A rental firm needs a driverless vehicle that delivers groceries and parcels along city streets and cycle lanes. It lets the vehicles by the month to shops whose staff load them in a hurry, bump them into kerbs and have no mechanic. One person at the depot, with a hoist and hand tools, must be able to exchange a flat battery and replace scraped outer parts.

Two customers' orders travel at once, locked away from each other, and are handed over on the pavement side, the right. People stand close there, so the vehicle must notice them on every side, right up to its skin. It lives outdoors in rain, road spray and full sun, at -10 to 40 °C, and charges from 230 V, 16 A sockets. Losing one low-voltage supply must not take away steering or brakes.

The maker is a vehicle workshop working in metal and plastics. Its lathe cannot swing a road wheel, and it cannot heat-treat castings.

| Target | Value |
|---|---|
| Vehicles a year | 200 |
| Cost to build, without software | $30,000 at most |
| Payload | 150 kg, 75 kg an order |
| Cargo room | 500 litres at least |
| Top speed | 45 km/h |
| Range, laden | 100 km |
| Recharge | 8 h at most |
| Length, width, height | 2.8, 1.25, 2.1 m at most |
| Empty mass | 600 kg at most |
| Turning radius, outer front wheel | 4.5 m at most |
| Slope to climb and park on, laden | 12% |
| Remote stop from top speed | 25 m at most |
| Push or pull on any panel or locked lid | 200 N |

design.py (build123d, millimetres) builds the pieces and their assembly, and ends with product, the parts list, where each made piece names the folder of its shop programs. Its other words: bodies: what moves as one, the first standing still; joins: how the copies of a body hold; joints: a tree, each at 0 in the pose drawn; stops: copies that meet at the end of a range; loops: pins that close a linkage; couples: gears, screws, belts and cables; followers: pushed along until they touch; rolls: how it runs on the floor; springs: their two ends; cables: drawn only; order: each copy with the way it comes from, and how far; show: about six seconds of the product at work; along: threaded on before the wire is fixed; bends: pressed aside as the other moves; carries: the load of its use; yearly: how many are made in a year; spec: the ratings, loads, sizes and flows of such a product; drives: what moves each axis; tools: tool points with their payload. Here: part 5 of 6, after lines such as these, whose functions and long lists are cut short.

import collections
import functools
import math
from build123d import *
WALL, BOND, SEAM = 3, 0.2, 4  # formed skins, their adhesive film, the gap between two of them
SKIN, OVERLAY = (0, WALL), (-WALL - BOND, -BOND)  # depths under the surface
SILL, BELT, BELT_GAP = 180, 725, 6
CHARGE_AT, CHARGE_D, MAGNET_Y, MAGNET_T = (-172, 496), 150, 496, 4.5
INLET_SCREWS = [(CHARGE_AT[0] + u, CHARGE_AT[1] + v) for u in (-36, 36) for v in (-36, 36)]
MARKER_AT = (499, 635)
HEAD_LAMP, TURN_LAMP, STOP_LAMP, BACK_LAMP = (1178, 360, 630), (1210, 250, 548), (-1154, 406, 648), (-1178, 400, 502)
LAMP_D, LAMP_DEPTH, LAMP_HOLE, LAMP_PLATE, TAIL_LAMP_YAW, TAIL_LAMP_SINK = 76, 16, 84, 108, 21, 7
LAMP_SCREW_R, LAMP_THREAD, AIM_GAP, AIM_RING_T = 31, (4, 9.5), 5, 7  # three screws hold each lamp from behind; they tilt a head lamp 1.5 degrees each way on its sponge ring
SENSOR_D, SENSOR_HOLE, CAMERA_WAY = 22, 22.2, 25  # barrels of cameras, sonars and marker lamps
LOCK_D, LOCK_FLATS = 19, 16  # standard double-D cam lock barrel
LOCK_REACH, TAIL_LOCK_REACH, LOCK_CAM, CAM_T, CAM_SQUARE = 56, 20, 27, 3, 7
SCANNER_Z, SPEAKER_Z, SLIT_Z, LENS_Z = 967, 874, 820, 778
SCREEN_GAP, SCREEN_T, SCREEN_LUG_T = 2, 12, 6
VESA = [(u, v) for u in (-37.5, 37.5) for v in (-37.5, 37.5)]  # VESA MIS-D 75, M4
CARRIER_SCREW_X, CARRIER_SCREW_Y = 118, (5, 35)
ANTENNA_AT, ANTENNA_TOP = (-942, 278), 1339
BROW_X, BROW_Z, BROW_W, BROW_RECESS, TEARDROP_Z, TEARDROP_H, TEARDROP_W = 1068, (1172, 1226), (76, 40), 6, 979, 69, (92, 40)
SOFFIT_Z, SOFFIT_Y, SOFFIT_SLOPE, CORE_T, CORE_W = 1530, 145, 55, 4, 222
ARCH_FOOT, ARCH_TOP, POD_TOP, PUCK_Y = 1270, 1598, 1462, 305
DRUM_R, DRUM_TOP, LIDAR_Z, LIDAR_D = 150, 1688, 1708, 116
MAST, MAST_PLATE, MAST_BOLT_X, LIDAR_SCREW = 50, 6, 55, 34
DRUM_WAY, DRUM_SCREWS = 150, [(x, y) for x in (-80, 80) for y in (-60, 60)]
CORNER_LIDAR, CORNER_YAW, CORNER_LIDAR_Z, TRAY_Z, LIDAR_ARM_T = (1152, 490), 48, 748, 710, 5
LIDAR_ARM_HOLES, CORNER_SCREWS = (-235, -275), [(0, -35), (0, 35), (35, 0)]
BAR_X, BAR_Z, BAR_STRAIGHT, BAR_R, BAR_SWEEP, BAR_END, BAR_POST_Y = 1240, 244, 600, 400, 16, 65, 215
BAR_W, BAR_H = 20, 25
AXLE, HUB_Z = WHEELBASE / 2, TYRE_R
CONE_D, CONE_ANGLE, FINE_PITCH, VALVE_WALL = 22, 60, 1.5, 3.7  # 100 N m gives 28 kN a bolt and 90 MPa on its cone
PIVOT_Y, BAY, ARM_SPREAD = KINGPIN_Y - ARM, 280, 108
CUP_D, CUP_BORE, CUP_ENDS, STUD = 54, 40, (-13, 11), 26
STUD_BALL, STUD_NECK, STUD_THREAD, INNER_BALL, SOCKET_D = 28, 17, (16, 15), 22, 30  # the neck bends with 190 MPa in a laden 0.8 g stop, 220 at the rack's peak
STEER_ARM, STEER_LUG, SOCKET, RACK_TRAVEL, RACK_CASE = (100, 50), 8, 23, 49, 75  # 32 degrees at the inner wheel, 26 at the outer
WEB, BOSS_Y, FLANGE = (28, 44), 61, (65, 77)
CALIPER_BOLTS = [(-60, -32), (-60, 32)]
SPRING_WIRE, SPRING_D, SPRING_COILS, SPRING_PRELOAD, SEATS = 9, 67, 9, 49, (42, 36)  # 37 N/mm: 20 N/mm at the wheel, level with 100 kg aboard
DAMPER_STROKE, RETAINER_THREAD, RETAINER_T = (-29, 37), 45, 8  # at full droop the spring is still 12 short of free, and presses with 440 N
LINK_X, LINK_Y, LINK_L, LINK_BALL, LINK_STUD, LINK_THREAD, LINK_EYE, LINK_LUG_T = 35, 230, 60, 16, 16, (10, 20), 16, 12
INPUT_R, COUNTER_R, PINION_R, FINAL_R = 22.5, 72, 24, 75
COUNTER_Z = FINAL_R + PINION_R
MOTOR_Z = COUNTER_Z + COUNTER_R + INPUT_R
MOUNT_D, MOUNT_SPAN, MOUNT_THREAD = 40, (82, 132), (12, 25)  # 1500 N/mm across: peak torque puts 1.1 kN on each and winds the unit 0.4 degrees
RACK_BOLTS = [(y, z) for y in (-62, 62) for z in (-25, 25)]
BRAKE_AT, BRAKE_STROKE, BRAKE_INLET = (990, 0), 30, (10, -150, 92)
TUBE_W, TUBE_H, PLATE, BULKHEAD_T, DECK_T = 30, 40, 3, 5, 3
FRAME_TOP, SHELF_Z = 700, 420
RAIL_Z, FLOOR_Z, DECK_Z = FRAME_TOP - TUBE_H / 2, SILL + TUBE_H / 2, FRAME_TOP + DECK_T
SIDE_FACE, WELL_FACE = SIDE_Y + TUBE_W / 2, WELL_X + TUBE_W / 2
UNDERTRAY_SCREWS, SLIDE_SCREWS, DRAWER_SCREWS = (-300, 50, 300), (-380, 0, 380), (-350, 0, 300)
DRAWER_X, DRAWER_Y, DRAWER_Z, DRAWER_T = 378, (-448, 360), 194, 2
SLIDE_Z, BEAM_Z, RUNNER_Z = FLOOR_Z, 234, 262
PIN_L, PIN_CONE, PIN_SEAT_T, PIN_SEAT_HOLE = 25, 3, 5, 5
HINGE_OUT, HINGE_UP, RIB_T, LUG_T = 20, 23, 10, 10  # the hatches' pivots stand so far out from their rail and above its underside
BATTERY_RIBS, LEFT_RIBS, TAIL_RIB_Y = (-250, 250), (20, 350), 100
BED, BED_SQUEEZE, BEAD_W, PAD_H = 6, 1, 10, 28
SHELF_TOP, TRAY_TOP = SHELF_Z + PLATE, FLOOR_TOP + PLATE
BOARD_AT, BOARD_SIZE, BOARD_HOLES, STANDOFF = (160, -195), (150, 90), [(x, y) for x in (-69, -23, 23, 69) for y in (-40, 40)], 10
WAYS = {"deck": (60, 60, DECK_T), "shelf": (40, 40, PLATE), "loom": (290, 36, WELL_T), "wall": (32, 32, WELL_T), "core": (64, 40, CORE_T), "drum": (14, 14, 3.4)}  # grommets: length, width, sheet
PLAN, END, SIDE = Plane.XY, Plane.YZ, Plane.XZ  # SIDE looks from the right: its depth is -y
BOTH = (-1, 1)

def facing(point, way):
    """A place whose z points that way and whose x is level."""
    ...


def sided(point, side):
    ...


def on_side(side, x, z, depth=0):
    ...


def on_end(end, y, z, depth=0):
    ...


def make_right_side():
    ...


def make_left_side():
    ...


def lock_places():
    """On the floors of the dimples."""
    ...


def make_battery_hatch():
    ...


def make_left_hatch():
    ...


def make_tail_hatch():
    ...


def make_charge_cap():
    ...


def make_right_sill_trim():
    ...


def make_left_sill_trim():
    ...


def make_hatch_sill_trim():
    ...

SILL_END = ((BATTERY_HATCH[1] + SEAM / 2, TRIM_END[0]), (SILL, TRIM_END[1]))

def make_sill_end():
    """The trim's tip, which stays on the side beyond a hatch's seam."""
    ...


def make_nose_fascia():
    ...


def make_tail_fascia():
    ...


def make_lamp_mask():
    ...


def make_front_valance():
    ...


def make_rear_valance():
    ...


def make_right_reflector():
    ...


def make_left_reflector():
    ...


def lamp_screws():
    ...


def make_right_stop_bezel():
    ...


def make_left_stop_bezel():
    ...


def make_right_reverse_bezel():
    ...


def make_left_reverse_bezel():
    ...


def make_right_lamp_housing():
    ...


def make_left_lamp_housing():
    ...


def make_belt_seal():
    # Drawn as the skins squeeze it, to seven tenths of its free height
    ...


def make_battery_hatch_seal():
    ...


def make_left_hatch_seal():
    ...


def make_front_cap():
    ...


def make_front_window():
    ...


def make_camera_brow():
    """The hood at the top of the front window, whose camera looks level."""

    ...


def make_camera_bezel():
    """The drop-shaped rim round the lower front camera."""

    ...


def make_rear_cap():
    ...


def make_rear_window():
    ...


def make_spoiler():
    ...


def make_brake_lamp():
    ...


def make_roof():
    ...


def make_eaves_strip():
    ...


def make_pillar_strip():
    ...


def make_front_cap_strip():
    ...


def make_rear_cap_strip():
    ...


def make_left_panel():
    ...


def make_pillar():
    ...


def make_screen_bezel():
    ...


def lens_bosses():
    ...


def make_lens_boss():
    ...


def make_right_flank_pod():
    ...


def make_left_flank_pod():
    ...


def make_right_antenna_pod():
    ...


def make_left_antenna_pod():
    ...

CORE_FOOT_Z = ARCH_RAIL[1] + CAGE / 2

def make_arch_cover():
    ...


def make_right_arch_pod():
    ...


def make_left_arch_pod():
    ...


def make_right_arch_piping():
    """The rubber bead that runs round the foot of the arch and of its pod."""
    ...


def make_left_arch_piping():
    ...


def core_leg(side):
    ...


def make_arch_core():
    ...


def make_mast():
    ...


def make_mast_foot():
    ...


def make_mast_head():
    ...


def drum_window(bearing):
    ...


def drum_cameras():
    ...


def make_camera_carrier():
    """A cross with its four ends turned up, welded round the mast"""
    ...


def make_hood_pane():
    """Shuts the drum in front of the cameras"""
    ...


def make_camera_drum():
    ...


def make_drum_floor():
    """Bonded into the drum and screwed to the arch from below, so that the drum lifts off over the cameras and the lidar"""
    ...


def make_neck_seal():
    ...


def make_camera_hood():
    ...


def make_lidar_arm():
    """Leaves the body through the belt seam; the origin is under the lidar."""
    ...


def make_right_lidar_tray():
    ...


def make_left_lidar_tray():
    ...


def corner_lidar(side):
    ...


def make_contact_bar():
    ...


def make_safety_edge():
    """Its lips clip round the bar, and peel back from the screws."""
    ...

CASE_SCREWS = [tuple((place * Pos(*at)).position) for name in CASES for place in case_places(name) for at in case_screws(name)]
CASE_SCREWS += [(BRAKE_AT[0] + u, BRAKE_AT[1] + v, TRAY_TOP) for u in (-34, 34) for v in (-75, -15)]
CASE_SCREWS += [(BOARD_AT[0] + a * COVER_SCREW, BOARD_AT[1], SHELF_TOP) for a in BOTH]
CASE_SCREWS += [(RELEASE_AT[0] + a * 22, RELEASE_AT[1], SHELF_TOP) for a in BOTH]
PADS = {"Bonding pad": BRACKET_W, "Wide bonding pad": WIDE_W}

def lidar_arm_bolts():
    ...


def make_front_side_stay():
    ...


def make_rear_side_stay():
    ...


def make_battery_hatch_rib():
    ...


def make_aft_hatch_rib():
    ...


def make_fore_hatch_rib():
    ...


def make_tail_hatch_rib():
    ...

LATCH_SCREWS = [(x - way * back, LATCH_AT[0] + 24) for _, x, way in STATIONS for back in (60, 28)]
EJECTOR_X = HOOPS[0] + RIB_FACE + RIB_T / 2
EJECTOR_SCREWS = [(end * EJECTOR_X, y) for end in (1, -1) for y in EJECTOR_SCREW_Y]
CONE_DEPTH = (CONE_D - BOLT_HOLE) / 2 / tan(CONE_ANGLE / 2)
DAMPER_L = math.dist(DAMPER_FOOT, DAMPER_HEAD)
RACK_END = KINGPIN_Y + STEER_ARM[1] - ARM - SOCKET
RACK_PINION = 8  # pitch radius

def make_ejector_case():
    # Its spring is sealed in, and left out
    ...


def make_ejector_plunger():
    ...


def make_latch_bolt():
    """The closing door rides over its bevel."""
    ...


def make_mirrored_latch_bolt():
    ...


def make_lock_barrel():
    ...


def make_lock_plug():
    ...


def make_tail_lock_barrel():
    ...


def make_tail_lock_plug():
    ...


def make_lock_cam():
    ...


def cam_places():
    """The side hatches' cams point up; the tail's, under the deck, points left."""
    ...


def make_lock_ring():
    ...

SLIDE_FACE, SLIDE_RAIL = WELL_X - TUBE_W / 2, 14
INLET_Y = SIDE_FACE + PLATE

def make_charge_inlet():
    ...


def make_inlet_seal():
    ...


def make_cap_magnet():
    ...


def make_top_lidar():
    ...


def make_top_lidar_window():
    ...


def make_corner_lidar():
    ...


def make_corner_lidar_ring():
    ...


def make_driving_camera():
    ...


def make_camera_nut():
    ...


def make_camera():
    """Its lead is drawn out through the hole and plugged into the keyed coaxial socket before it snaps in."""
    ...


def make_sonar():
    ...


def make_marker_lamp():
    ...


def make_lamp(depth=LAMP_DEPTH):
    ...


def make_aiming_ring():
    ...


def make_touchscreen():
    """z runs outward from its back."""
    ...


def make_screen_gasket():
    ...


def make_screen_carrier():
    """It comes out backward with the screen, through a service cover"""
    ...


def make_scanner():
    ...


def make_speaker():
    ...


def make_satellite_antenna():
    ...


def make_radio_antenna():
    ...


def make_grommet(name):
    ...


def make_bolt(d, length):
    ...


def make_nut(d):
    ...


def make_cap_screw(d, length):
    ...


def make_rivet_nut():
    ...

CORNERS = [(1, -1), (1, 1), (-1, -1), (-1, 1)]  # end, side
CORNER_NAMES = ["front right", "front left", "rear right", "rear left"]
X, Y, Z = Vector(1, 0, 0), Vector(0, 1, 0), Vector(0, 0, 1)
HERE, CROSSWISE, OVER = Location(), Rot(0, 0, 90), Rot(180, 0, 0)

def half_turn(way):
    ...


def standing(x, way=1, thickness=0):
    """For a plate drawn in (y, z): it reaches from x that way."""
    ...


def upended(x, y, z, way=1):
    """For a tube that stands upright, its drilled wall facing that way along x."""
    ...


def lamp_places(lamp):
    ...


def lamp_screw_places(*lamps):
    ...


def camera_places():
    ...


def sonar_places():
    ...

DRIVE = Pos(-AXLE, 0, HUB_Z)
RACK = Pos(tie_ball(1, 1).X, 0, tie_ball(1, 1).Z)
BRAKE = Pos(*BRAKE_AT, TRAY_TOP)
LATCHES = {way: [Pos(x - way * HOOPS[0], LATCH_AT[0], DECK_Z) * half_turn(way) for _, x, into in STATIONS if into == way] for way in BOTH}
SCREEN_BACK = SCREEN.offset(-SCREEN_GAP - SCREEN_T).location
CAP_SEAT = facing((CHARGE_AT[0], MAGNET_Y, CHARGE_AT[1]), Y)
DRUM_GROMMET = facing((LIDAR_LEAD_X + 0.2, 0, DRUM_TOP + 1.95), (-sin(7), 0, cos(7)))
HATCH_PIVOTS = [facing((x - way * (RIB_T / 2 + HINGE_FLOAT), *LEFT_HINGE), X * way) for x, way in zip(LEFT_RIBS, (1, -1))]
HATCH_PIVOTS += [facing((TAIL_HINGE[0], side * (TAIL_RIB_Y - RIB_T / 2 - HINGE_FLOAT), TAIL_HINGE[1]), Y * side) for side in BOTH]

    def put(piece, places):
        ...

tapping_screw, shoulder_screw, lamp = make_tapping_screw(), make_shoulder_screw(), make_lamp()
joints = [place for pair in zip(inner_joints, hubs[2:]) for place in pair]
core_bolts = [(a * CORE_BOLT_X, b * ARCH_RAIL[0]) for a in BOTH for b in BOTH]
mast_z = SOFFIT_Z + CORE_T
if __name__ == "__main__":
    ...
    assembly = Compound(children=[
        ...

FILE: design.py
        *put(make_latch_bolt(), LATCHES[1]),  # Latch bolt
        *put(make_mirrored_latch_bolt(), LATCHES[-1]),  # Mirrored latch bolt
        *put(tapping_screw, [Pos(x, y, DECK_Z + 3) for x, y in LATCH_SCREWS]),  # Latch screw
        *put(make_ejector_case(), [Pos(end * EJECTOR_X, 0, 0) for end in (1, -1)]),  # Ejector case
        *put(make_ejector_plunger(), [Pos(end * EJECTOR_X, 0, 0) for end in (1, -1)]),  # Ejector plunger
        *put(tapping_screw, [Pos(x, y, DECK_Z + 3) for x, y in EJECTOR_SCREWS]),  # Ejector screw

        HERE * make_right_side(),  # Right side-1
        HERE * make_left_side(),  # Left side-1
        *put(make_front_side_stay(), [Pos(WELL_FACE - 3, 0, 0) * half_turn(side) * standing(-3) for side in BOTH]),  # Front side stay
        *put(make_rear_side_stay(), [Pos(3 - WELL_FACE, 0, 0) * half_turn(side) * standing(-3) for side in BOTH]),  # Rear side stay
        HERE * make_nose_fascia(),  # Nose fascia-1
        HERE * make_tail_fascia(),  # Tail fascia-1
        HERE * make_battery_hatch(),  # Battery hatch-1
        HERE * make_left_hatch(),  # Left hatch-1
        HERE * make_tail_hatch(),  # Tail hatch-1
        HERE * make_battery_hatch_seal(),  # Battery hatch seal-1
        HERE * make_left_hatch_seal(),  # Left hatch seal-1
        *put(make_battery_hatch_rib(), [standing(x - RIB_T / 2) for x in BATTERY_RIBS]),  # Battery hatch rib
        standing(LEFT_RIBS[0] - RIB_T / 2) * make_aft_hatch_rib(),  # Aft hatch rib-1
        standing(LEFT_RIBS[1] - RIB_T / 2) * make_fore_hatch_rib(),  # Fore hatch rib-1
        *put(make_tail_hatch_rib(), [Pos(0, side * TAIL_RIB_Y + RIB_T / 2, 0) * SIDE.location for side in BOTH]),  # Tail hatch rib
        *put(shoulder_screw, HATCH_PIVOTS),  # Hatch screw
        *put(make_lock_barrel(), lock_places()[:2]),  # Lock barrel
        *put(make_lock_plug(), lock_places()[:2]),  # Lock plug
        lock_places()[2] * make_tail_lock_barrel(),  # Tail lock barrel-1
        lock_places()[2] * make_tail_lock_plug(),  # Tail lock plug-1
        *put(make_lock_ring(), [place * Pos(0, 0, -WALL) * OVER for place in lock_places()]),  # Lock ring
        *put(make_lock_cam(), cam_places()),  # Lock cam
        *put(make_nut(6), [place * OVER for place in cam_places()]),  # Cam nut
        CAP_SEAT * Pos(0, 0, MAGNET_T) * make_charge_cap(),  # Charge cap-1
        CAP_SEAT * make_cap_magnet(),  # Cap magnet-1
        HERE * make_charge_inlet(),  # Charge inlet-1
        *put(make_cap_screw(5, 10), [facing((x, SIDE_FACE, z), -Y) for x, z in INLET_SCREWS]),  # Inlet screw
        HERE * make_inlet_seal(),  # Inlet seal-1
        HERE * make_right_sill_trim(),  # Right sill trim-1
        HERE * make_left_sill_trim(),  # Left sill trim-1
        Pos(0, -BOND / 2, 0) * make_hatch_sill_trim(),  # Hatch sill trim-1
        *put(make_sill_end(), [on_side(side, end * sum(SILL_END[0]) / 2, sum(SILL_END[1]) / 2) * Pos(0, 0, BOND / 4) for end, side in CORNERS[:3]]),  # Sill end
        HERE * make_front_valance(),  # Front valance-1
        HERE * make_rear_valance(),  # Rear valance-1
        HERE * make_right_reflector(),  # Right reflector-1
        HERE * make_left_reflector(),  # Left reflector-1
        HERE * make_lamp_mask(),  # Lamp mask-1
        HERE * make_right_lamp_housing(),  # Right lamp housing-1
        HERE * make_left_lamp_housing(),  # Left lamp housing-1
        HERE * make_right_stop_bezel(),  # Right stop bezel-1
        HERE * make_left_stop_bezel(),  # Left stop bezel-1
        HERE * make_right_reverse_bezel(),  # Right reverse bezel-1
        HERE * make_left_reverse_bezel(),  # Left reverse bezel-1

        *put(make_lamp(LAMP_DEPTH - AIM_GAP), lamp_places(HEAD_LAMP)),  # Head lamp
        *put(lamp, lamp_places(TURN_LAMP)),  # Turn lamp
        *put(lamp, lamp_places(STOP_LAMP)),  # Stop lamp
        *put(lamp, lamp_places(BACK_LAMP)),  # Reverse lamp
        *put(make_aiming_ring(), [place * Pos(0, 0, -LAMP_DEPTH) for place in lamp_places(HEAD_LAMP)]),  # Aiming ring
        *put(make_cap_screw(4, 16), lamp_screw_places(HEAD_LAMP)),  # Aiming screw
        *put(make_cap_screw(4, 10), lamp_screw_places(TURN_LAMP, STOP_LAMP, BACK_LAMP)),  # Lamp screw
        *put(make_marker_lamp(), [on_side(side, *MARKER_AT) for side in BOTH]),  # Marker lamp
        *put(make_sonar(), sonar_places()),  # Sonar
        Pos(BAR_X, 0, BAR_Z) * make_contact_bar(),  # Contact bar-1
        Pos(BAR_X, 0, BAR_Z) * make_safety_edge(),  # Safety edge-1
        *put(make_cap_screw(8, 35), [facing((BAR_X + BAR_W / 2, side * BAR_POST_Y, BAR_Z), X) for side in BOTH]),  # Bar screw
        HERE * make_belt_seal(),  # Belt seal-1

        HERE * make_roof(),  # Roof-1
        HERE * make_left_panel(),  # Left panel-1
        HERE * make_eaves_strip(),  # Eaves strip-1
        HERE * make_pillar_strip(),  # Pillar strip-1
        HERE * make_front_cap_strip(),  # Front cap strip-1
        HERE * make_rear_cap_strip(),  # Rear cap strip-1
        HERE * make_pillar(),  # Pillar-1
        HERE * make_front_cap(),  # Front cap-1
        HERE * make_rear_cap(),  # Rear cap-1
        HERE * make_front_window(),  # Front window-1
        HERE * make_rear_window(),  # Rear window-1
        HERE * make_spoiler(),  # Spoiler-1
        HERE * make_brake_lamp(),  # Brake lamp-1
        HERE * make_right_antenna_pod(),  # Right antenna pod-1
        HERE * make_left_antenna_pod(),  # Left antenna pod-1
        *put(make_satellite_antenna(), [Pos(*sided(ANTENNA_AT, side), ANTENNA_TOP - WALL) * OVER for side in BOTH]),  # Satellite antenna
        HERE * make_right_flank_pod(),  # Right flank pod-1
        HERE * make_left_flank_pod(),  # Left flank pod-1
        HERE * make_screen_bezel(),  # Screen bezel-1
        SCREEN_BACK * make_touchscreen(),  # Touchscreen-1
        SCREEN_BACK * Pos(0, 0, SCREEN_T) * make_screen_gasket(),  # Screen gasket-1
        SCREEN_BACK * Pos(0, 0, -PLATE) * make_screen_carrier(),  # Screen carrier-1
        *put(make_cap_screw(4, 8), [SCREEN_BACK * Pos(*at, -PLATE) * OVER for at in VESA]),  # Screen screw
        *put(make_cap_screw(5, 10), [SCREEN_BACK * Pos(way * CARRIER_SCREW_X, y, -PLATE) * OVER for way in BOTH for y in CARRIER_SCREW_Y]),  # Carrier screw
        on_side(-1, 0, SCANNER_Z) * make_scanner(),  # Scanner-1
        on_side(-1, 0, SPEAKER_Z) * make_speaker(),  # Speaker-1
        *put(make_lens_boss(), lens_bosses()),  # Lens boss
        HERE * make_camera_brow(),  # Camera brow-1
        on_end(1, 0, TEARDROP_Z, OVERLAY[0] + 0.15) * make_camera_bezel(),  # Camera bezel-1
        *put(make_camera(), camera_places()),  # Camera

        HERE * make_arch_core(),  # Arch core-1
        *put(make_grommet("core"), map(core_leg, BOTH)),  # Core grommet
        *put(make_bolt(8, 20), [Pos(x, y, CORE_FOOT_Z + CORE_T) for x, y in core_bolts]),  # Core bolt
        *put(make_rivet_nut(), [Pos(x, y, CORE_FOOT_Z) for x, y in core_bolts]),  # Rivet nut
        HERE * make_arch_cover(),  # Arch cover-1
        HERE * make_right_arch_pod(),  # Right arch pod-1
        HERE * make_left_arch_pod(),  # Left arch pod-1
        HERE * make_right_arch_piping(),  # Right arch piping-1
        HERE * make_left_arch_piping(),  # Left arch piping-1
        *put(make_radio_antenna(), [Pos(0, side * PUCK_Y, POD_TOP) for side in BOTH]),  # Radio antenna
        Pos(0, 0, mast_z) * make_mast_foot(),  # Mast foot-1
        upended(0, 0, (mast_z + LIDAR_Z) / 2) * make_mast(),  # Mast-1
        Pos(0, 0, LIDAR_Z - MAST_PLATE) * make_mast_head(),  # Mast head-1
        *put(make_bolt(8, 20), [Pos(a * MAST_BOLT_X, 0, SOFFIT_Z) * OVER for a in BOTH]),  # Mast bolt
        *put(make_rivet_nut(), [Pos(a * MAST_BOLT_X, 0, mast_z) * OVER for a in BOTH]),  # Mast nut
        HERE * make_camera_carrier(),  # Camera carrier-1
        *put(make_driving_camera(), drum_cameras()),  # Driving camera
        *put(make_camera_nut(), [place * Pos(0, 0, -PLATE) * OVER for place in drum_cameras()]),  # Camera nut
        HERE * make_camera_drum(),  # Camera drum-1
        Pos(0, 0, ARCH_TOP) * make_drum_floor(),  # Drum floor-1
        *put(tapping_screw, [Pos(*at, ARCH_TOP - WALL) * OVER for at in DRUM_SCREWS]),  # Drum screw
        DRUM_GROMMET * make_grommet("drum"),  # Drum grommet-1
        Pos(0, 0, LIDAR_Z - MAST_PLATE) * make_neck_seal(),  # Neck seal-1
        *put(make_hood_pane(), map(drum_window, range(0, 360, 90))),  # Hood pane
        *put(make_camera_hood(), map(drum_window, range(0, 360, 90))),  # Camera hood
        Pos(0, 0, LIDAR_Z) * make_top_lidar(),  # Top lidar-1
        Pos(0, 0, LIDAR_Z) * make_top_lidar_window(),  # Top lidar window-1
        *put(make_cap_screw(5, 16), [Pos(a * LIDAR_SCREW, b * LIDAR_SCREW, LIDAR_Z - MAST_PLATE) * OVER for a in BOTH for b in BOTH]),  # Top lidar screw
        *put(make_lidar_arm(), map(corner_lidar, BOTH)),  # Lidar arm
        *put(make_bolt(8, 20), [Pos(p.X, p.Y, DECK_Z + LIDAR_ARM_T) for p in lidar_arm_bolts()]),  # Arm bolt
        *put(make_rivet_nut(), [Pos(p.X, p.Y, FRAME_TOP) for p in lidar_arm_bolts()]),  # Arm nut
        HERE * make_right_lidar_tray(),  # Right lidar tray-1
        HERE * make_left_lidar_tray(),  # Left lidar tray-1
        *put(make_corner_lidar(), [corner_lidar(side) * Pos(0, 0, CORNER_LIDAR_Z) for side in BOTH]),  # Corner lidar
        *put(make_corner_lidar_ring(), [corner_lidar(side) * Pos(0, 0, CORNER_LIDAR_Z) for side in BOTH]),  # Corner lidar ring
        *put(make_cap_screw(5, 35), [corner_lidar(side) * Pos(*at, BELT - LIDAR_ARM_T / 2) * OVER for side in BOTH for at in CORNER_SCREWS]),  # Corner lidar screw
    ])


# ======== The product ========

YELLOW, BLACK, GREY, FRAME_BLACK = "#ffbe00 paint", "#15171b paint", "#45484b paint", "#202123 paint"
STEEL, SHEET_ALLOY, TUBE_ALLOY = "structural steel S355", "aluminium 5052-H32", "aluminium 6063-T6"

MADE = [
    ("ABS", YELLOW, "Right side, Left side, Nose fascia, Tail fascia, Battery hatch, Left hatch, Tail hatch, Rear cap, Charge cap"),
    ("ABS", BLACK, "Front door, Rear door, Pillar, Left panel, Roof, Front cap, Spoiler, Camera bezel"),
    ("ABS", GREY, "Right sill trim, Left sill trim, Hatch sill trim, Sill end, Front valance, Rear valance"),
    ("PC", "#1d2329 plastic", "Front window, Rear window, Lamp mask"),
    ("ABS", "black plastic", "Front side stay, Rear side stay, Battery hatch rib, Aft hatch rib, Fore hatch rib, Tail hatch rib"),
    ("ABS", "#6f7377 plastic", "Hold liner, Service cover"),
    ("PP", "black plastic", "Wheel liner, Mirrored wheel liner"),
    ("ASA", YELLOW, "Right flank pod, Left flank pod"),
    ("PA12", YELLOW, "Lens boss, Right stop bezel, Left stop bezel, Right reverse bezel, Left reverse bezel"),
    ("PA12", BLACK, "Camera brow"),
    ("ASA", BLACK, "Right lamp housing, Left lamp housing, Screen bezel, Camera drum, Camera hood"),
    ("ASA", "#2c2f34 paint", "Arch cover, Right arch pod, Left arch pod, Right antenna pod, Left antenna pod, Right lidar tray, Left lidar tray"),
    ("PA12", "dark grey plastic", "Board cover"),
    (STEEL, FRAME_BLACK, "Top rail, Side rail, End rail, Outrigger, Well post, Well member, Shelf rail, Sill rail, Spine, Tail post, Tail rail, Bulkhead, Harness bridge, Toe lug, Clevis, Hatch lug, Lock keeper, Bar post, Apron bracket, Shelf, Front tray, Rear tray"),
    (STEEL, FRAME_BLACK, "Well wall, Brace, Lidar boom, Pin lug, Drawer, Lidar arm, Wishbone leg, Pivot tube, Ball cup, Saddle, Link lug, Pin seat, Tail keeper, Inlet bracket, Liner tab, Camber guide"),
    (STEEL, "zinc steel", "Camber plate"),
    ("alloy steel 42CrMo4", FRAME_BLACK, "Roll bar"),
    ("steel C45", "zinc steel", "Hub, Pivot shaft, Pivot seat, Caster spacer"),
    ("cast steel", FRAME_BLACK, "Upright"),
    ("stainless steel 420", "blackened steel", "Brake disc"),
    ("spring steel", FRAME_BLACK, "Spring"),
    ("aluminium A356", "#47494c paint", "Wheel"),
    (TUBE_ALLOY, "aluminium", "Hoop, Hoop bar, Cage rail, Arch rail, Door bar, Mast, Pivot post"),
    (TUBE_ALLOY, GREY, "Contact bar"),
    (SHEET_ALLOY, "aluminium", "Deck, Cage foot, Front pillar bow, Front bow, Rear pillar bow, Rear bow, Front latch rib, Front door rib, Rear latch rib, Rear door rib, Mast foot, Mast head, Drum floor"),
    (SHEET_ALLOY, "aluminium", "Front door header, Rear door header, Door wing, Camera carrier, Screen carrier, Screen lug"),
    (SHEET_ALLOY, FRAME_BLACK, "Arch core, Undertray, Upper side bracket, Lower side bracket, Cap bracket, Fascia bracket, Front cap stay, Rear cap stay"),
    ("FR4", "green plastic", "Body board"),
]

# Every machine screw and ball stud without a lock nut goes in with medium thread locker, but for wheel bolts, which are torqued dry, and drawer pins
STANDARD = {
    "TAPPING 4.8x13": "Liner screw, Liner top screw, Liner end screw, Ejector screw, Foot screw, Deck screw, Bracket screw, Apron screw, Hold screw, Service screw, Latch screw, Drum screw, Reservoir screw, Stay screw",
    "ISO4017 M12x25": "Mount bolt", "ISO4017 M10x60": "Damper bolt", "ISO4017 M10x30": "Caliper bolt",
    "ISO4017 M8x16": "Rack bolt, Undertray bolt, Battery bolt, Strap bolt", "ISO4017 M8x20": "Core bolt, Arm bolt, Mast bolt", "ISO4017 M8x25": "Cage bolt",
    "ISO4762 M8x35": "Bar screw", "ISO4762 M6x12": "Slide screw", "ISO4762 M6x10": "Drawer screw", "ISO4762 M5x10": "Case screw, Inlet screw, Carrier screw", "ISO4762 M5x16": "Top lidar screw", "ISO4762 M5x35": "Corner lidar screw", "ISO4762 M3x8": "Board screw",
    "ISO4762 M4x8": "Screen screw", "ISO4762 M4x10": "Lamp screw", "ISO4762 M4x16": "Aiming screw",
    "ISO7040 M10": "Damper nut, Drop link nut", "ISO7040 M6": "Earth nut, Cam nut",
    "STANDOFF M3x10": "Standoff", "CLINCH M5": "Case nut", "STUD M6x12": "Earth stud",
}
PITCH = {4: 0.7, 5: 0.8, 6: 1, 8: 1.25, 10: 1.5, 12: 1.75, 16: FINE_PITCH, LOCK_D: 1, SENSOR_D: 1, RETAINER_THREAD: FINE_PITCH}


def thread(d, start, end, male=False, pitch=None):
    start, end = (list(p) if isinstance(p, tuple) else [0, 0, p] for p in (start, end))
    return {"male": male, "d": d, "pitch": pitch or PITCH[d], "from": start, "to": end}


def bought(name, material, finish, grams, *threads, **more):
    return {"bought": name, "material": material, "finish": finish, "grams": grams, **({"threads": list(threads)} if threads else {}), **more}


DRIVE_UNIT = "drive unit: 72 V 5 kW permanent magnet motor with resolver, two-stage helical reducer 10:1, differential and 32 N m power-off multi-disc brake with 12 V coil"
RACK_UNIT = "steering actuator: 12 V 360 W servo motor, worm gearbox 18:1, rack and pinion, dual angle sensor, two supply inputs with changeover, CAN"
BRAKE_UNIT = "brake actuator 12 V 250 W: ball screw, tandem master cylinder, four-channel anti-lock valve block, stroke and pressure sensors, three supply inputs with changeover, hard-wired stop input, CAN"
SHAFT_UNIT, TIE_UNIT, BALL_UNIT = "half shaft with two booted constant-velocity joints", "tie rod with M12 inner and M16 outer ball joint", "press-in ball joint, knurled 40 mm housing, 28 mm ball, M16 x 1.5 stud"
LINK_UNIT = "drop link, 60 between its two ball joints, M10 studs"
DAMPER_UNIT, BEARING_UNIT = "coil-over damper, 66 stroke, with bump buffer", "double-row angular-contact ball bearing 3206-2RS"
STRUT_UNIT, LATCH_UNIT, SLIDE_UNIT = "damped gas strut 18/8, 300 stroke, 60 N", "slam latch with 12 V 10 W gear motor, door switch and cable release", "three-member telescopic slide 850, 870 travel, 300 kg a pair"
LOCK_UNIT, TAIL_LOCK_UNIT = "cam lock 19 mm, long barrel", "cam lock 19 mm, short barrel"
EJECTOR_UNIT = "spring door ejector on its foot, 30 stroke, 25 N pressed in and 15 N out"
TOP_LIDAR, SIDE_LIDAR = "64-line spinning lidar 12 V 22 W", "16-line lidar 12 V 9 W"
CALIPER_THREADS = [thread(10, (x, WEB[1], z), (x, 60, z)) for x, z in CALIPER_BOLTS]
LAMP_THREADS, HEAD_LAMP_THREADS = ([thread(LAMP_THREAD[0], (*at, -depth), (*at, LAMP_THREAD[1] - depth)) for at in lamp_screws()] for depth in (LAMP_DEPTH, LAMP_DEPTH - AIM_GAP))
RACK_FOOT = BAY / 2 - (RACK.position.X - AXLE)

BOUGHT = {
    "Pivot bush": bought("flanged polyurethane bush 20 x 26 x 30", "TPU", "black plastic", 10),
    **dict.fromkeys(("Rivet nut", "Rail nut", "Arm nut", "Undertray nut", "Mast nut"), bought("blind rivet nut M8, small countersunk head", "steel", "zinc steel", 6, thread(8, (0, 0, 0), (0, 0, -16)))),
    "Ball joint housing": bought(BALL_UNIT, "steel", "zinc steel", 200),
    "Ball stud": bought(BALL_UNIT, "steel", "blackened steel", 145, thread(STUD_THREAD[0], STUD, STUD + STUD_THREAD[1], True)),
    "Tie rod": bought(TIE_UNIT, "steel", "blackened steel", 420),
    "Tie rod stud": bought(TIE_UNIT, "steel", "blackened steel", 145, thread(STUD_THREAD[0], STUD, STUD + STUD_THREAD[1], True)),
    "Tie rod socket": bought(TIE_UNIT, "steel", "zinc steel", 120, thread(12, -SOCKET, -SOCKET - 12, True)),
    "Drop link": bought(LINK_UNIT, "steel", FRAME_BLACK, 100),
    "Drop link stud": bought(LINK_UNIT, "steel", "zinc steel", 37, thread(LINK_THREAD[0], LINK_STUD, LINK_STUD + LINK_THREAD[1], True)),
    "Roll bar bush": bought("slit anti-roll bar bush 16", "rubber NR", "black rubber", 32),
    "Roll bar strap": bought("saddle strap for an anti-roll bar bush", "steel", "zinc steel", 89),
    "Damper body": bought(DAMPER_UNIT, "steel", FRAME_BLACK, 800),
    "Damper rod": bought(DAMPER_UNIT, "steel", "chrome", 480, thread(RETAINER_THREAD, DAMPER_L - SEATS[1], DAMPER_L - SEATS[1] + RETAINER_T, True)),
    "Spring retainer": bought("threaded spring seat 70, M45 x 1.5", "steel", "zinc steel", 135, thread(RETAINER_THREAD, 0, RETAINER_T)),
    "Bearing outer ring": bought(BEARING_UNIT, "steel", "steel", 190),
    "Bearing inner ring": bought(BEARING_UNIT, "steel", "steel", 100),
    "Circlip": bought("circlip DIN 472 62 x 2", "spring steel", "blackened steel", 11, flexible=True),
    "Snap ring": bought("circlip DIN 471 40 x 1.75", "spring steel", "blackened steel", 6, flexible=True),
    "Stub axle": bought("splined stub axle 6 x 18 x 22, M16", "steel", "blackened steel", 220, thread(16, FLANGE[1] - 3, FLANGE[1] + 23, True)),
    "Caliper": bought("hydraulic brake caliper, 34 mm piston, with pads", "aluminium", "#e8900c paint", 1100, *CALIPER_THREADS),
    "Parking caliper": bought("hydraulic brake caliper, 22 mm piston, with 12 V 60 W parking motor, with pads", "aluminium", "#e8900c paint", 1700, *CALIPER_THREADS),
    "Speed pickup": bought("Hall wheel speed sensor M12, 12 V", "stainless steel", "steel", 45, thread(12, WEB[0], FLANGE[1] - 1, True)),
    "Tyre": bought("tubeless tyre 135/60 R16", "rubber NR", "#2f3032 rubber", 5200),
    "Tyre valve": bought("angled snap-in tyre valve 11.5", "rubber EPDM", "black rubber", 12),
    "Wheel cap": bought("snap-in wheel centre cap 46", "ABS", "#47494c plastic", 12),
    "Wheel bolt": bought("wheel bolt M12 x 1.5 x 32, 60 degree cone seat, class 10.9", "steel", "zinc steel", 65, thread(12, -CONE_DEPTH, -40, True, FINE_PITCH)),
    "Hub nut": bought("all-metal flange lock nut ISO 12126 M16 x 1.5, class 10", "steel", "zinc steel", 48, thread(16, 0, 18)),
    "Pivot bolt": bought("ribbed flange bolt DIN 6921 M12 x 35, class 10.9", "steel", "zinc steel", 56, thread(12, 0, -35, True)),
    "Pivot shim": bought("slotted alignment shim 32 x 13, picked from 0.5 to 3.5 thick", "steel", "zinc steel", 8),
    "Reducer case": bought(DRIVE_UNIT, "aluminium", "aluminium", 6000),
    "Motor brake": bought(DRIVE_UNIT, "steel", "blackened steel", 5000),
    "Motor stator": bought(DRIVE_UNIT, "aluminium", "aluminium", 15000),
    "Motor rotor": bought(DRIVE_UNIT, "steel", "steel", 6400),
    "Countershaft": bought(DRIVE_UNIT, "steel", "steel", 2600),
    "Differential": bought(DRIVE_UNIT, "steel", "steel", 5500),
    "Side gear": bought(DRIVE_UNIT, "steel", "steel", 700),
    "Drive mount": bought("rubber-metal bush 40 x 50 with M12 core, 3 kN radial", "steel", "black rubber", 240, thread(MOUNT_THREAD[0], BAY / 2, BAY / 2 - MOUNT_THREAD[1])),
    "Inner joint bell": bought(SHAFT_UNIT, "steel", "blackened steel", 650),
    "Outer joint bell": bought(SHAFT_UNIT, "steel", "blackened steel", 720, thread(16, FLANGE[1] - 3, FLANGE[1] + 23, True)),
    "Joint cage": bought(SHAFT_UNIT, "steel", "steel", 110),
    "Joint boot": bought(SHAFT_UNIT, "rubber CR", "black rubber", 40),
    "Half shaft": bought(SHAFT_UNIT, "steel", "blackened steel", 700),
    "Rack housing": bought(RACK_UNIT, "aluminium", "aluminium", 5200, *[thread(8, (RACK_FOOT, y, z), (RACK_FOOT - 14, y, z)) for y, z in RACK_BOLTS]),
    "Rack": bought(RACK_UNIT, "steel", "steel", 1050, *[thread(12, (0, side * RACK_END, 0), (0, side * (RACK_END - 16), 0)) for side in BOTH]),
    "Rack pinion": bought(RACK_UNIT, "steel", "steel", 500),
    "Rack bellows": bought(RACK_UNIT, "rubber CR", "black rubber", 30),
    "Brake actuator": bought(BRAKE_UNIT, "aluminium", "aluminium", 5800),
    "Brake reservoir": bought("remote brake fluid reservoir 0.25 l with level switch, on its bracket", "PP", "#e8e6dc plastic", 400),
    "Brake plunger": bought(BRAKE_UNIT, "steel", "chrome", 300),
    **{f"{hand}lide channel": bought(SLIDE_UNIT, "steel", "zinc steel", 3600, *[thread(6, (SLIDE_FACE, y, SLIDE_Z), (SLIDE_FACE - SLIDE_RAIL, y, SLIDE_Z)) for y in SLIDE_SCREWS]) for hand in ("S", "Mirrored s")},
    **{f"{hand}lide runner": bought(SLIDE_UNIT, "steel", "zinc steel", 3600, *[thread(6, (DRAWER_X, way * y, RUNNER_Z), (DRAWER_X + SLIDE_RAIL, way * y, RUNNER_Z)) for y in DRAWER_SCREWS]) for hand, way in (("S", 1), ("Mirrored s", -1))},
    "Slide beam": bought(SLIDE_UNIT, "steel", "zinc steel", 4000),
    "Drawer pin": bought("hexagon set screw M10 x 25 with cone point and locking patch", "steel", "zinc steel", 25, thread(10, 0, PIN_CONE - PIN_L, True)),
    "Battery nut": bought("hexagon flange weld nut M8 with pilot collar", "steel", FRAME_BLACK, 9, thread(8, -0.9, 8)),
    "Member plug": bought("sealing plug for a 12 mm hole", "rubber EPDM", "black rubber", 1),
    "Traction battery": bought("LFP battery pack 72 V 125 Ah, IP67, with BMS protection, 400 W heater, fuse and thermistors", "aluminium", "#5a5f66 paint", 90000),
    "Battery dock": bought("blind-mate battery connector 72 V 200 A with signal and guide pins, its head floating 3 mm each way", "PA6", "orange plastic", 450),
    "Radar": bought("77 GHz radar 12 V 5 W", "PBT", "black plastic", 250),
    "Stop button": bought("emergency stop button in a box, two normally closed contacts", "PC", "red plastic", 180),
    "Distribution box": bought("distribution box 72 V: 200 A main fuse, branch fuses of 20, 20 and 32 A, precharge relay, main, charge and converter contactors, behind an interlocked lid", "aluminium", "aluminium", 4500),
    "Charger": bought("isolated on-board charger 72 V 25 A with input and output fuses, CAN", "aluminium", "aluminium", 4200),
    "Converter": bought("DC-DC converter 72 V to 13.8 V 60 A", "aluminium", "aluminium", 1400),
    "Fuse box": bought("fuse and relay box 12 V, two separate rails, each with low-voltage cut-off, and the computer's load-shedding relay", "PA6", "black plastic", 600),
    "Main switch": bought("two-pole battery master switch 12 V 100 A with auxiliary contact, lockable", "PA6", "red plastic", 300),
    "Stop relay": bought("two-channel safety relay 12 V with three supply inputs, speed monitor, and instant and delayed contacts", "PA6", "yellow plastic", 350),
    "Computer": bought("driving computer 12 V 250 W, 20 camera links, Ethernet, CAN", "aluminium", "#30343a paint", 7500),
    "Vehicle controller": bought("vehicle controller 12 V 6 W with three supply inputs, watchdog contact and parking brake drivers", "aluminium", "aluminium", 700),
    "Navigation unit": bought("satellite and inertial navigation unit 12 V 4 W", "aluminium", "#30343a paint", 400),
    "Modem": bought("5G modem 12 V 8 W", "aluminium", "#30343a paint", 350),
    "Stop receiver": bought("radio emergency stop receiver 12 V 2 W, whose stop contacts open on command, with a separate output for loss of link", "ABS", "yellow plastic", 200),
    "Sonar controller": bought("ultrasonic sensor controller 12 V 3 W", "ABS", "black plastic", 150),
    "Inverter": bought("motor inverter 72 V 250 A peak, CAN", "aluminium", "aluminium", 3800),
    "Small battery": bought("AGM lead battery 12 V 12 Ah in its holder, with 80 A terminal fuse", "ABS", "black plastic", 3900),
    "Reserve battery": bought("AGM lead battery 12 V 5 Ah in its holder, with 40 A fuse, charging diode and an electronic switch that feeds for 10 s once both rails are dead", "ABS", "black plastic", 1800),
    "Filter fan": bought("snap-in filter fan 148 x 148, 12 V 4 W, IP54", "ABS", "grey plastic", 330),
    "Filter vent": bought("snap-in louvred filter vent 148 x 148, IP54", "ABS", "grey plastic", 160),
    "Earth lug": bought("ring terminal M6, 2.5 mm2", "copper", "zinc steel", 3),
    "Release pull": bought("pull knob for four Bowden cables", "PA6", "red plastic", 40),
    **{f"{name.capitalize()} grommet": bought(f"grommet for an opening of {length} x {width}", "rubber EPDM", "black rubber", (length + width) // 20) for name, (length, width, _) in WAYS.items()},
    **{f"{name} seal": bought("EPDM sponge seal on a steel-cored carrier", "foam", "black rubber", grams) for name, grams in (("Front door", 280), ("Rear door", 280), ("Battery hatch", 130), ("Left hatch", 100))},
    "Belt seal": bought("EPDM sponge piping", "foam", "black rubber", 50),
    **{f"{hand} deck seal": bought("self-adhesive closed-cell EPDM sponge 14, die-cut strip", "foam", "black rubber", 160) for hand in ("Right", "Left")},
    **{f"{name} deck seal": bought("self-adhesive closed-cell EPDM sponge 8, die-cut strip", "foam", "black rubber", 50) for name in ("Nose", "Tail")},
    "Hold seal": bought("self-adhesive closed-cell EPDM sponge strip 10 x 11", "foam", "black rubber", 35),
    "Inlet seal": bought("self-adhesive closed-cell EPDM sponge ring 180 x 156 x 7", "foam", "black rubber", 6),
    "Screen gasket": bought("self-adhesive closed-cell EPDM sponge 3, die-cut frame", "foam", "black rubber", 2),
    "Aiming ring": bought("firm self-adhesive silicone sponge 7, die-cut ring", "foam", "black rubber", 6),
    **{f"{hand} arch piping": bought("self-adhesive EPDM piping", "rubber EPDM", "black rubber", 12) for hand in ("Right", "Left")},
    "Door buffer": bought("rubber buffer sleeve 20 x 8 x 12", "rubber NR", "black rubber", 4),
    "Ejector case": bought(EJECTOR_UNIT, "steel", "zinc steel", 170),
    "Ejector plunger": bought(EJECTOR_UNIT, "acetal (POM)", "black plastic", 5),
    **{f"{name} strip": bought("fabric-reinforced EPDM lap strip 36 x 1.5", "rubber EPDM", "black rubber", grams) for name, grams in (("Eaves", 100), ("Pillar", 18), ("Front cap", 60), ("Rear cap", 60))},
    "Neck seal": bought("self-adhesive EPDM sponge wedge", "foam", "black rubber", 2),
    "Hinge bush": bought("polymer plain bush 8 x 10 x 10", "acetal (POM)", "grey plastic", 1),
    "Strut tube": bought(STRUT_UNIT, "steel", FRAME_BLACK, 170),
    "Strut rod": bought(STRUT_UNIT, "steel", "chrome", 130),
    **{name: bought("shoulder screw ISO 7379 8 x 12, M6", "steel", "zinc steel", 11, thread(6, 0, -10, True)) for name in ("Door screw", "Hatch screw")},
    **{name: bought(LATCH_UNIT, "steel", "zinc steel", 350) for name in ("Latch case", "Mirrored latch case")},
    **{name: bought(LATCH_UNIT, "stainless steel", "steel", 60) for name in ("Latch bolt", "Mirrored latch bolt")},
    "Lock barrel": bought(LOCK_UNIT, "zinc", "chrome", 70, thread(LOCK_D, -WALL, -LOCK_REACH, True)),
    "Lock plug": bought(LOCK_UNIT, "brass", "chrome", 60, thread(6, -LOCK_REACH - CAM_T, -LOCK_REACH - 12, True)),
    "Tail lock barrel": bought(TAIL_LOCK_UNIT, "zinc", "chrome", 30, thread(LOCK_D, -WALL, -TAIL_LOCK_REACH, True)),
    "Tail lock plug": bought(TAIL_LOCK_UNIT, "brass", "chrome", 27, thread(6, -TAIL_LOCK_REACH - CAM_T, -TAIL_LOCK_REACH - 12, True)),
    "Lock cam": bought("ramped cam for a cam lock, 7 mm square hole", "steel", "zinc steel", 18),
    "Lock ring": bought("thin hexagon nut M19 x 1", "brass", "chrome", 5, thread(LOCK_D, 0, 4)),
    "Charge inlet": bought("charging inlet 16 A with earth, pilot and proximity contacts and a reed switch for its cap, on a steel flange", "steel", FRAME_BLACK, 750, *[thread(5, (x, INLET_Y, z), (x, INLET_Y + 8, z)) for x, z in INLET_SCREWS]),
    "Cap magnet": bought("ferrite ring magnet 80 x 60", "magnet", "dark grey plastic", 45),
    **{name: bought(f"bed of elastic polyurethane body adhesive {width} x {PAD_H} x {BED}", "rubber", "black rubber", width // 4) for name, width in PADS.items()},
    **{f"{name} bead": bought(f"bead of elastic polyurethane body adhesive {BEAD_W} x {BED}", "rubber", "black rubber", 330 if "door" in name else 50) for name in ("Front pillar", "Front", "Rear pillar", "Rear", "Front door", "Rear door")},
    **{f"{hand} reflector": bought(f"{hand.lower()} rear reflector, self-adhesive", "acrylic", "#c8202a plastic", 35) for hand in ("Right", "Left")},
    "Head lamp": bought("round LED head lamp 12 V 12 W", "PC", "#e9eef2 plastic", 160, *HEAD_LAMP_THREADS),
    "Turn lamp": bought("round amber LED lamp 12 V 3 W", "PC", "#ff9a1a plastic", 110, *LAMP_THREADS),
    "Stop lamp": bought("round red LED stop and tail lamp 12 V, 3 W and 1 W", "PC", "#e0201a plastic", 110, *LAMP_THREADS),
    "Reverse lamp": bought("round clear LED reversing and turn lamp 12 V 3 W", "PC", "#d8dadc plastic", 110, *LAMP_THREADS),
    "Marker lamp": bought("snap-in amber LED marker lamp 12 V 0.5 W", "PC", "#d9731a plastic", 15),
    "Brake lamp": bought("LED high brake lamp 12 V 2 W", "PC", "#d0202a plastic", 50),
    "Sonar": bought("snap-in ultrasonic parking sensor", "PBT", YELLOW, 18),
    "Safety edge": bought("pressure-sensitive safety edge, normally closed", "rubber EPDM", "#3c3d3f rubber", 400),
    "Satellite antenna": bought("satellite patch antenna", "ABS", "grey plastic", 60),
    "Radio antenna": bought("5G and remote stop puck antenna", "ASA", "#4a4e54 plastic", 350),
    "Touchscreen": bought("10.1 inch touchscreen 12 V 8 W, VESA 75", "glass", "#c9d8f2 plastic", 520, *[thread(4, (*at, 0), (*at, 7)) for at in VESA]),
    "Scanner": bought("code scanner module, USB", "ABS", "#555a60 plastic", 70),
    "Speaker": bought("weatherproof loudspeaker 4 ohm 10 W with microphone", "ABS", "black plastic", 320),
    "Camera": bought("snap-in surround camera, powered over its coaxial link, 1.5 W", "PBT", "#0c0d10 plastic", 20),
    "Driving camera": bought("automotive camera with M22 x 1 barrel, powered over its coaxial link, 1.5 W", "aluminium", "#0c0d10 plastic", 35, thread(SENSOR_D, -PLATE, -12, True)),
    "Camera nut": bought("thin hexagon nut M22 x 1", "stainless steel", "steel", 5, thread(SENSOR_D, 0, 4)),
    "Hood pane": bought("anti-reflective cover glass 90 x 72 x 2", "glass", "clear", 32),
    "Top lidar": bought(TOP_LIDAR, "aluminium", "#dfe2e4 paint", 1400, *[thread(5, (a * LIDAR_SCREW, b * LIDAR_SCREW, 0), (a * LIDAR_SCREW, b * LIDAR_SCREW, 12)) for a in BOTH for b in BOTH]),
    "Top lidar window": bought(TOP_LIDAR, "PC", "#0d3a5c plastic", 120),
    "Corner lidar": bought(SIDE_LIDAR, "aluminium", "#1c1e22 paint", 830, *[thread(5, (*at, 0), (*at, 12)) for at in CORNER_SCREWS]),
    "Corner lidar ring": bought(SIDE_LIDAR, "aluminium", YELLOW, 40),
}

PIECES = {name: {"folder": name.lower().replace(" ", "_"), "material": material, "finish": finish} for material, finish, names in MADE for name in names.split(", ")}
PIECES |= {name: {"bought": size} for size, names in STANDARD.items() for name in names.split(", ")} | BOUGHT


def ones(names, number=1):
    return [f"{name}-{number}" for name in names.split(", ")]


def lot(name, size, k=0):
    """The k-th lot of so many copies."""
    return [f"{name}-{k * size + n + 1}" for n in range(size)]


bodies, joins, joints, loops, stops, springs = {"chassis": []}, [], [], [], [], []


def join(how, first, *others):
    joins.extend([first, other, how] for other in others)


def joint(name, kind, on, moves, at, axis, **more):
    joints.append({"name": name, "type": kind, "on": on, "moves": moves, "at": at, "axis": axis, **more})


def normal(place):
    return Plane(place).z_dir


def step(copies, way=Z, travel=900):
    return {"put": [copies] if isinstance(copies, str) else copies, "from": way, "travel": travel}


def around(copies, *path):
    return {"put": copies, "path": path}


def aside(name, first, steps, way, travel=900):
    """A group that is built on the bench, and its way in."""
    return [{"group": name, "steps": [{"put": first}, *steps]}, step(f"@{name}", way, travel)]


# ---- The chassis is MIG welded in a jig, then coated; threads, the earth stud's seat and both faces round the pivots are masked, and waxed after assembly
WELL_WALLS, VENTS = lot("Well wall", 2), [lot("Filter fan", 2), lot("Filter vent", 2)]
CLINCHED = {"Shelf-1": [*lot("Standoff", len(BOARD_HOLES)), "Earth stud-1"], "Front tray-1": [], "Rear tray-1": []}
for n, (x, _, z) in enumerate(CASE_SCREWS, 1):
    CLINCHED["Shelf-1" if z == SHELF_TOP else "Front tray-1" if x > 0 else "Rear tray-1"].append(f"Case nut-{n}")
for sheet, fasteners in CLINCHED.items():
    join("press", sheet, *fasteners)
for k, (end, side) in enumerate(CORNERS):
    n, axle, hand = k + 1, k // 2 + 1, k % 2 + 1
    join("weld", f"Well post-{n}", f"Well member-{axle}", f"Shelf rail-{hand}", f"Side rail-{hand}", *["Sill rail-1"] * (side > 0))
    join("weld", f"Outrigger-{n}", f"Top rail-{hand}", f"Side rail-{hand}")
    join("weld", f"Spine-{n}", f"Well member-{axle}", f"End rail-{axle + 2}", *lot("Bulkhead", 2, axle - 1), "Front tray-1" if end > 0 else "Rear tray-1")
    join("weld", f"Top rail-{hand}", f"End rail-{axle}", f"Clevis-{2 * n}", *lot("Bulkhead", 2, axle - 1))
    join("weld", WELL_WALLS[axle - 1], f"Well post-{n}", f"Outrigger-{n}", f"Brace-{n}")
    join("weld", f"Brace-{n}", f"Bulkhead-{axle + 1}")
    join("snap", VENTS[axle - 1][hand - 1], WELL_WALLS[axle - 1])
    join("weld", f"Hatch lug-{n}", "Sill rail-1" if k < 2 else "Tail rail-1")
    join("weld", f"Liner tab-{n}", f"End rail-{axle + 2}")
    for guide, bulkhead in zip(lot("Camber guide", 2, k), lot("Bulkhead", 2, axle - 1)[::-1]):
        join("weld", guide, bulkhead)
join("weld", "Tail keeper-1", "End rail-2")
join("weld", "Inlet bracket-1", "Shelf rail-2")
for n in (1, 2):
    join("weld", f"Tail post-{n}", "End rail-4", "Tail rail-1")
    join("weld", f"Shelf rail-{n}", "Shelf-1")
    join("weld", f"Toe lug-{n}", "Bulkhead-3")
    join("weld", f"Harness bridge-{n}", *lot("Top rail", 2))
    join("weld", f"Lock keeper-{n}", f"Side rail-{n}")
    join("crimp", f"Side rail-{n}", *lot("Rail nut", 8)[n - 1::2])
    join("weld", f"Bar post-{n}", "End rail-3")
    join("weld", f"Well member-{n}", f"Pin lug-{n}", WELL_WALLS[n - 1])
    join("crimp", f"Well member-{n}", *lot("Undertray nut", 3, n - 1))
    join("snap", f"Well member-{n}", *lot("Member plug", 3, n - 1))
    join("weld", "Shelf-1", WELL_WALLS[n - 1])
    join("weld", f"Lidar boom-{n}", f"Top rail-{n}")
    join("crimp", f"Lidar boom-{n}", *lot("Arm nut", 2, n - 1))
    join("snap", WELL_WALLS[n - 1], f"Loom grommet-{n}", *lot("Wall grommet", 2, n - 1))

order = [
    {"put": lot("Well member", 2)},
    *[step(copies) for copies in (lot("Well post", 4), ["Sill rail-1"], lot("Shelf rail", 2), lot("Spine", 4), lot("Bulkhead", 4), lot("End rail", 2, 1), lot("Pin lug", 2))],
    *[entry for sheet, fasteners in CLINCHED.items() for entry in aside(sheet[:-2].lower(), [sheet], [step(fasteners, -Z, 30)], Z)],
    *[step(copies) for copies in (WELL_WALLS, lot("Brace", 4), lot("Tail post", 2) + lot("Bar post", 2) + lot("Toe lug", 2), ["Tail rail-1"])],
    step(lot("Hatch lug", 2), Y), step(lot("Hatch lug", 2, 1), -X),
    *[step(copies) for copies in (lot("Top rail", 2), lot("Side rail", 2), lot("Outrigger", 4), lot("End rail", 2), lot("Lock keeper", 2) + lot("Harness bridge", 2) + lot("Lidar boom", 2))],
    step(lot("Clevis", 8)[1::2], -Z), step(lot("Liner tab", 2), X), step([*lot("Liner tab", 2, 1), "Tail keeper-1"], -X), step("Inlet bracket-1", Y),
    *[step(lot("Camber guide", 8)[k::2], X * way, 60) for k, way in enumerate(BOTH)],
    *[step([*VENTS[k], f"Loom grommet-{k + 1}", *lot("Wall grommet", 2, k)], X * end, 60) for k, end in enumerate((1, -1))],
    step(lot("Apron bracket", 4), -Z, 100), step(lot("Apron screw", 4), -Z, 40),
]

# ---- Drive unit, rack and brake actuator
bodies |= {"differential": ["Differential-1"], "countershaft": ["Countershaft-1"], "motor rotor": ["Motor rotor-1"], "brake plunger": ["Brake plunger-1"]}
bodies |= {"rack": ["Rack-1", *lot("Tie rod socket", 2)], "rack pinion": ["Rack pinion-1"]}
joint("steering", "slide", "chassis", "rack", RACK.position, Y, range=[-RACK_TRAVEL, RACK_TRAVEL])
stops += [{"joint": "steering", "at": -side * RACK_TRAVEL, "between": [f"Tie rod socket-{n}", "Rack housing-1"]} for n, (_, side) in enumerate(CORNERS[:2], 1)]
joint("rack pinion", "hinge", "chassis", "rack pinion", RACK.position - X * (9.5 + RACK_PINION), Z)
joint("brake", "slide", "chassis", "brake plunger", BRAKE.position + Z * 40, -Y, range=[0, BRAKE_STROKE])
for name, z in (("differential", 0), ("countershaft", COUNTER_Z), ("motor rotor", MOTOR_Z)):
    joint(name, "hinge", "chassis", name, DRIVE.position + Z * z, Y)
couples = [
    *[{"follows": f"{name} side gear", "drive": "differential", "ratio": 1, "between": [f"Side gear-{n}", "Differential-1"], "unit": True} for n, name in enumerate(CORNER_NAMES[2:], 1)],
    {"follows": "countershaft", "drive": "differential", "ratio": -FINAL_R / PINION_R, "between": ["Countershaft-1", "Differential-1"], "unit": True},
    {"follows": "motor rotor", "drive": "countershaft", "ratio": -COUNTER_R / INPUT_R, "between": ["Motor rotor-1", "Countershaft-1"], "unit": True},
    {"follows": "rack pinion", "drive": "steering", "ratio": math.degrees(1 / RACK_PINION), "between": ["Rack pinion-1", "Rack-1"], "unit": True},
]
for k, unit in enumerate(ones("Reducer case, Motor stator")):
    join("press", unit, *lot("Drive mount", 2, k))
order += aside("drive unit", ones("Reducer case, Motor stator, Motor brake, Motor rotor, Countershaft, Differential") + lot("Side gear", 2), [step(lot("Drive mount", 4)[k::2], X * way, 70) for k, way in enumerate(BOTH)], Z)
order += [step(lot("Mount bolt", 4)[k::2], X * way, 60) for k, way in enumerate(BOTH)]
order += [step(ones("Rack housing, Rack, Rack pinion") + lot("Rack bellows", 2)), step(lot("Rack bolt", 4), X, 60)]
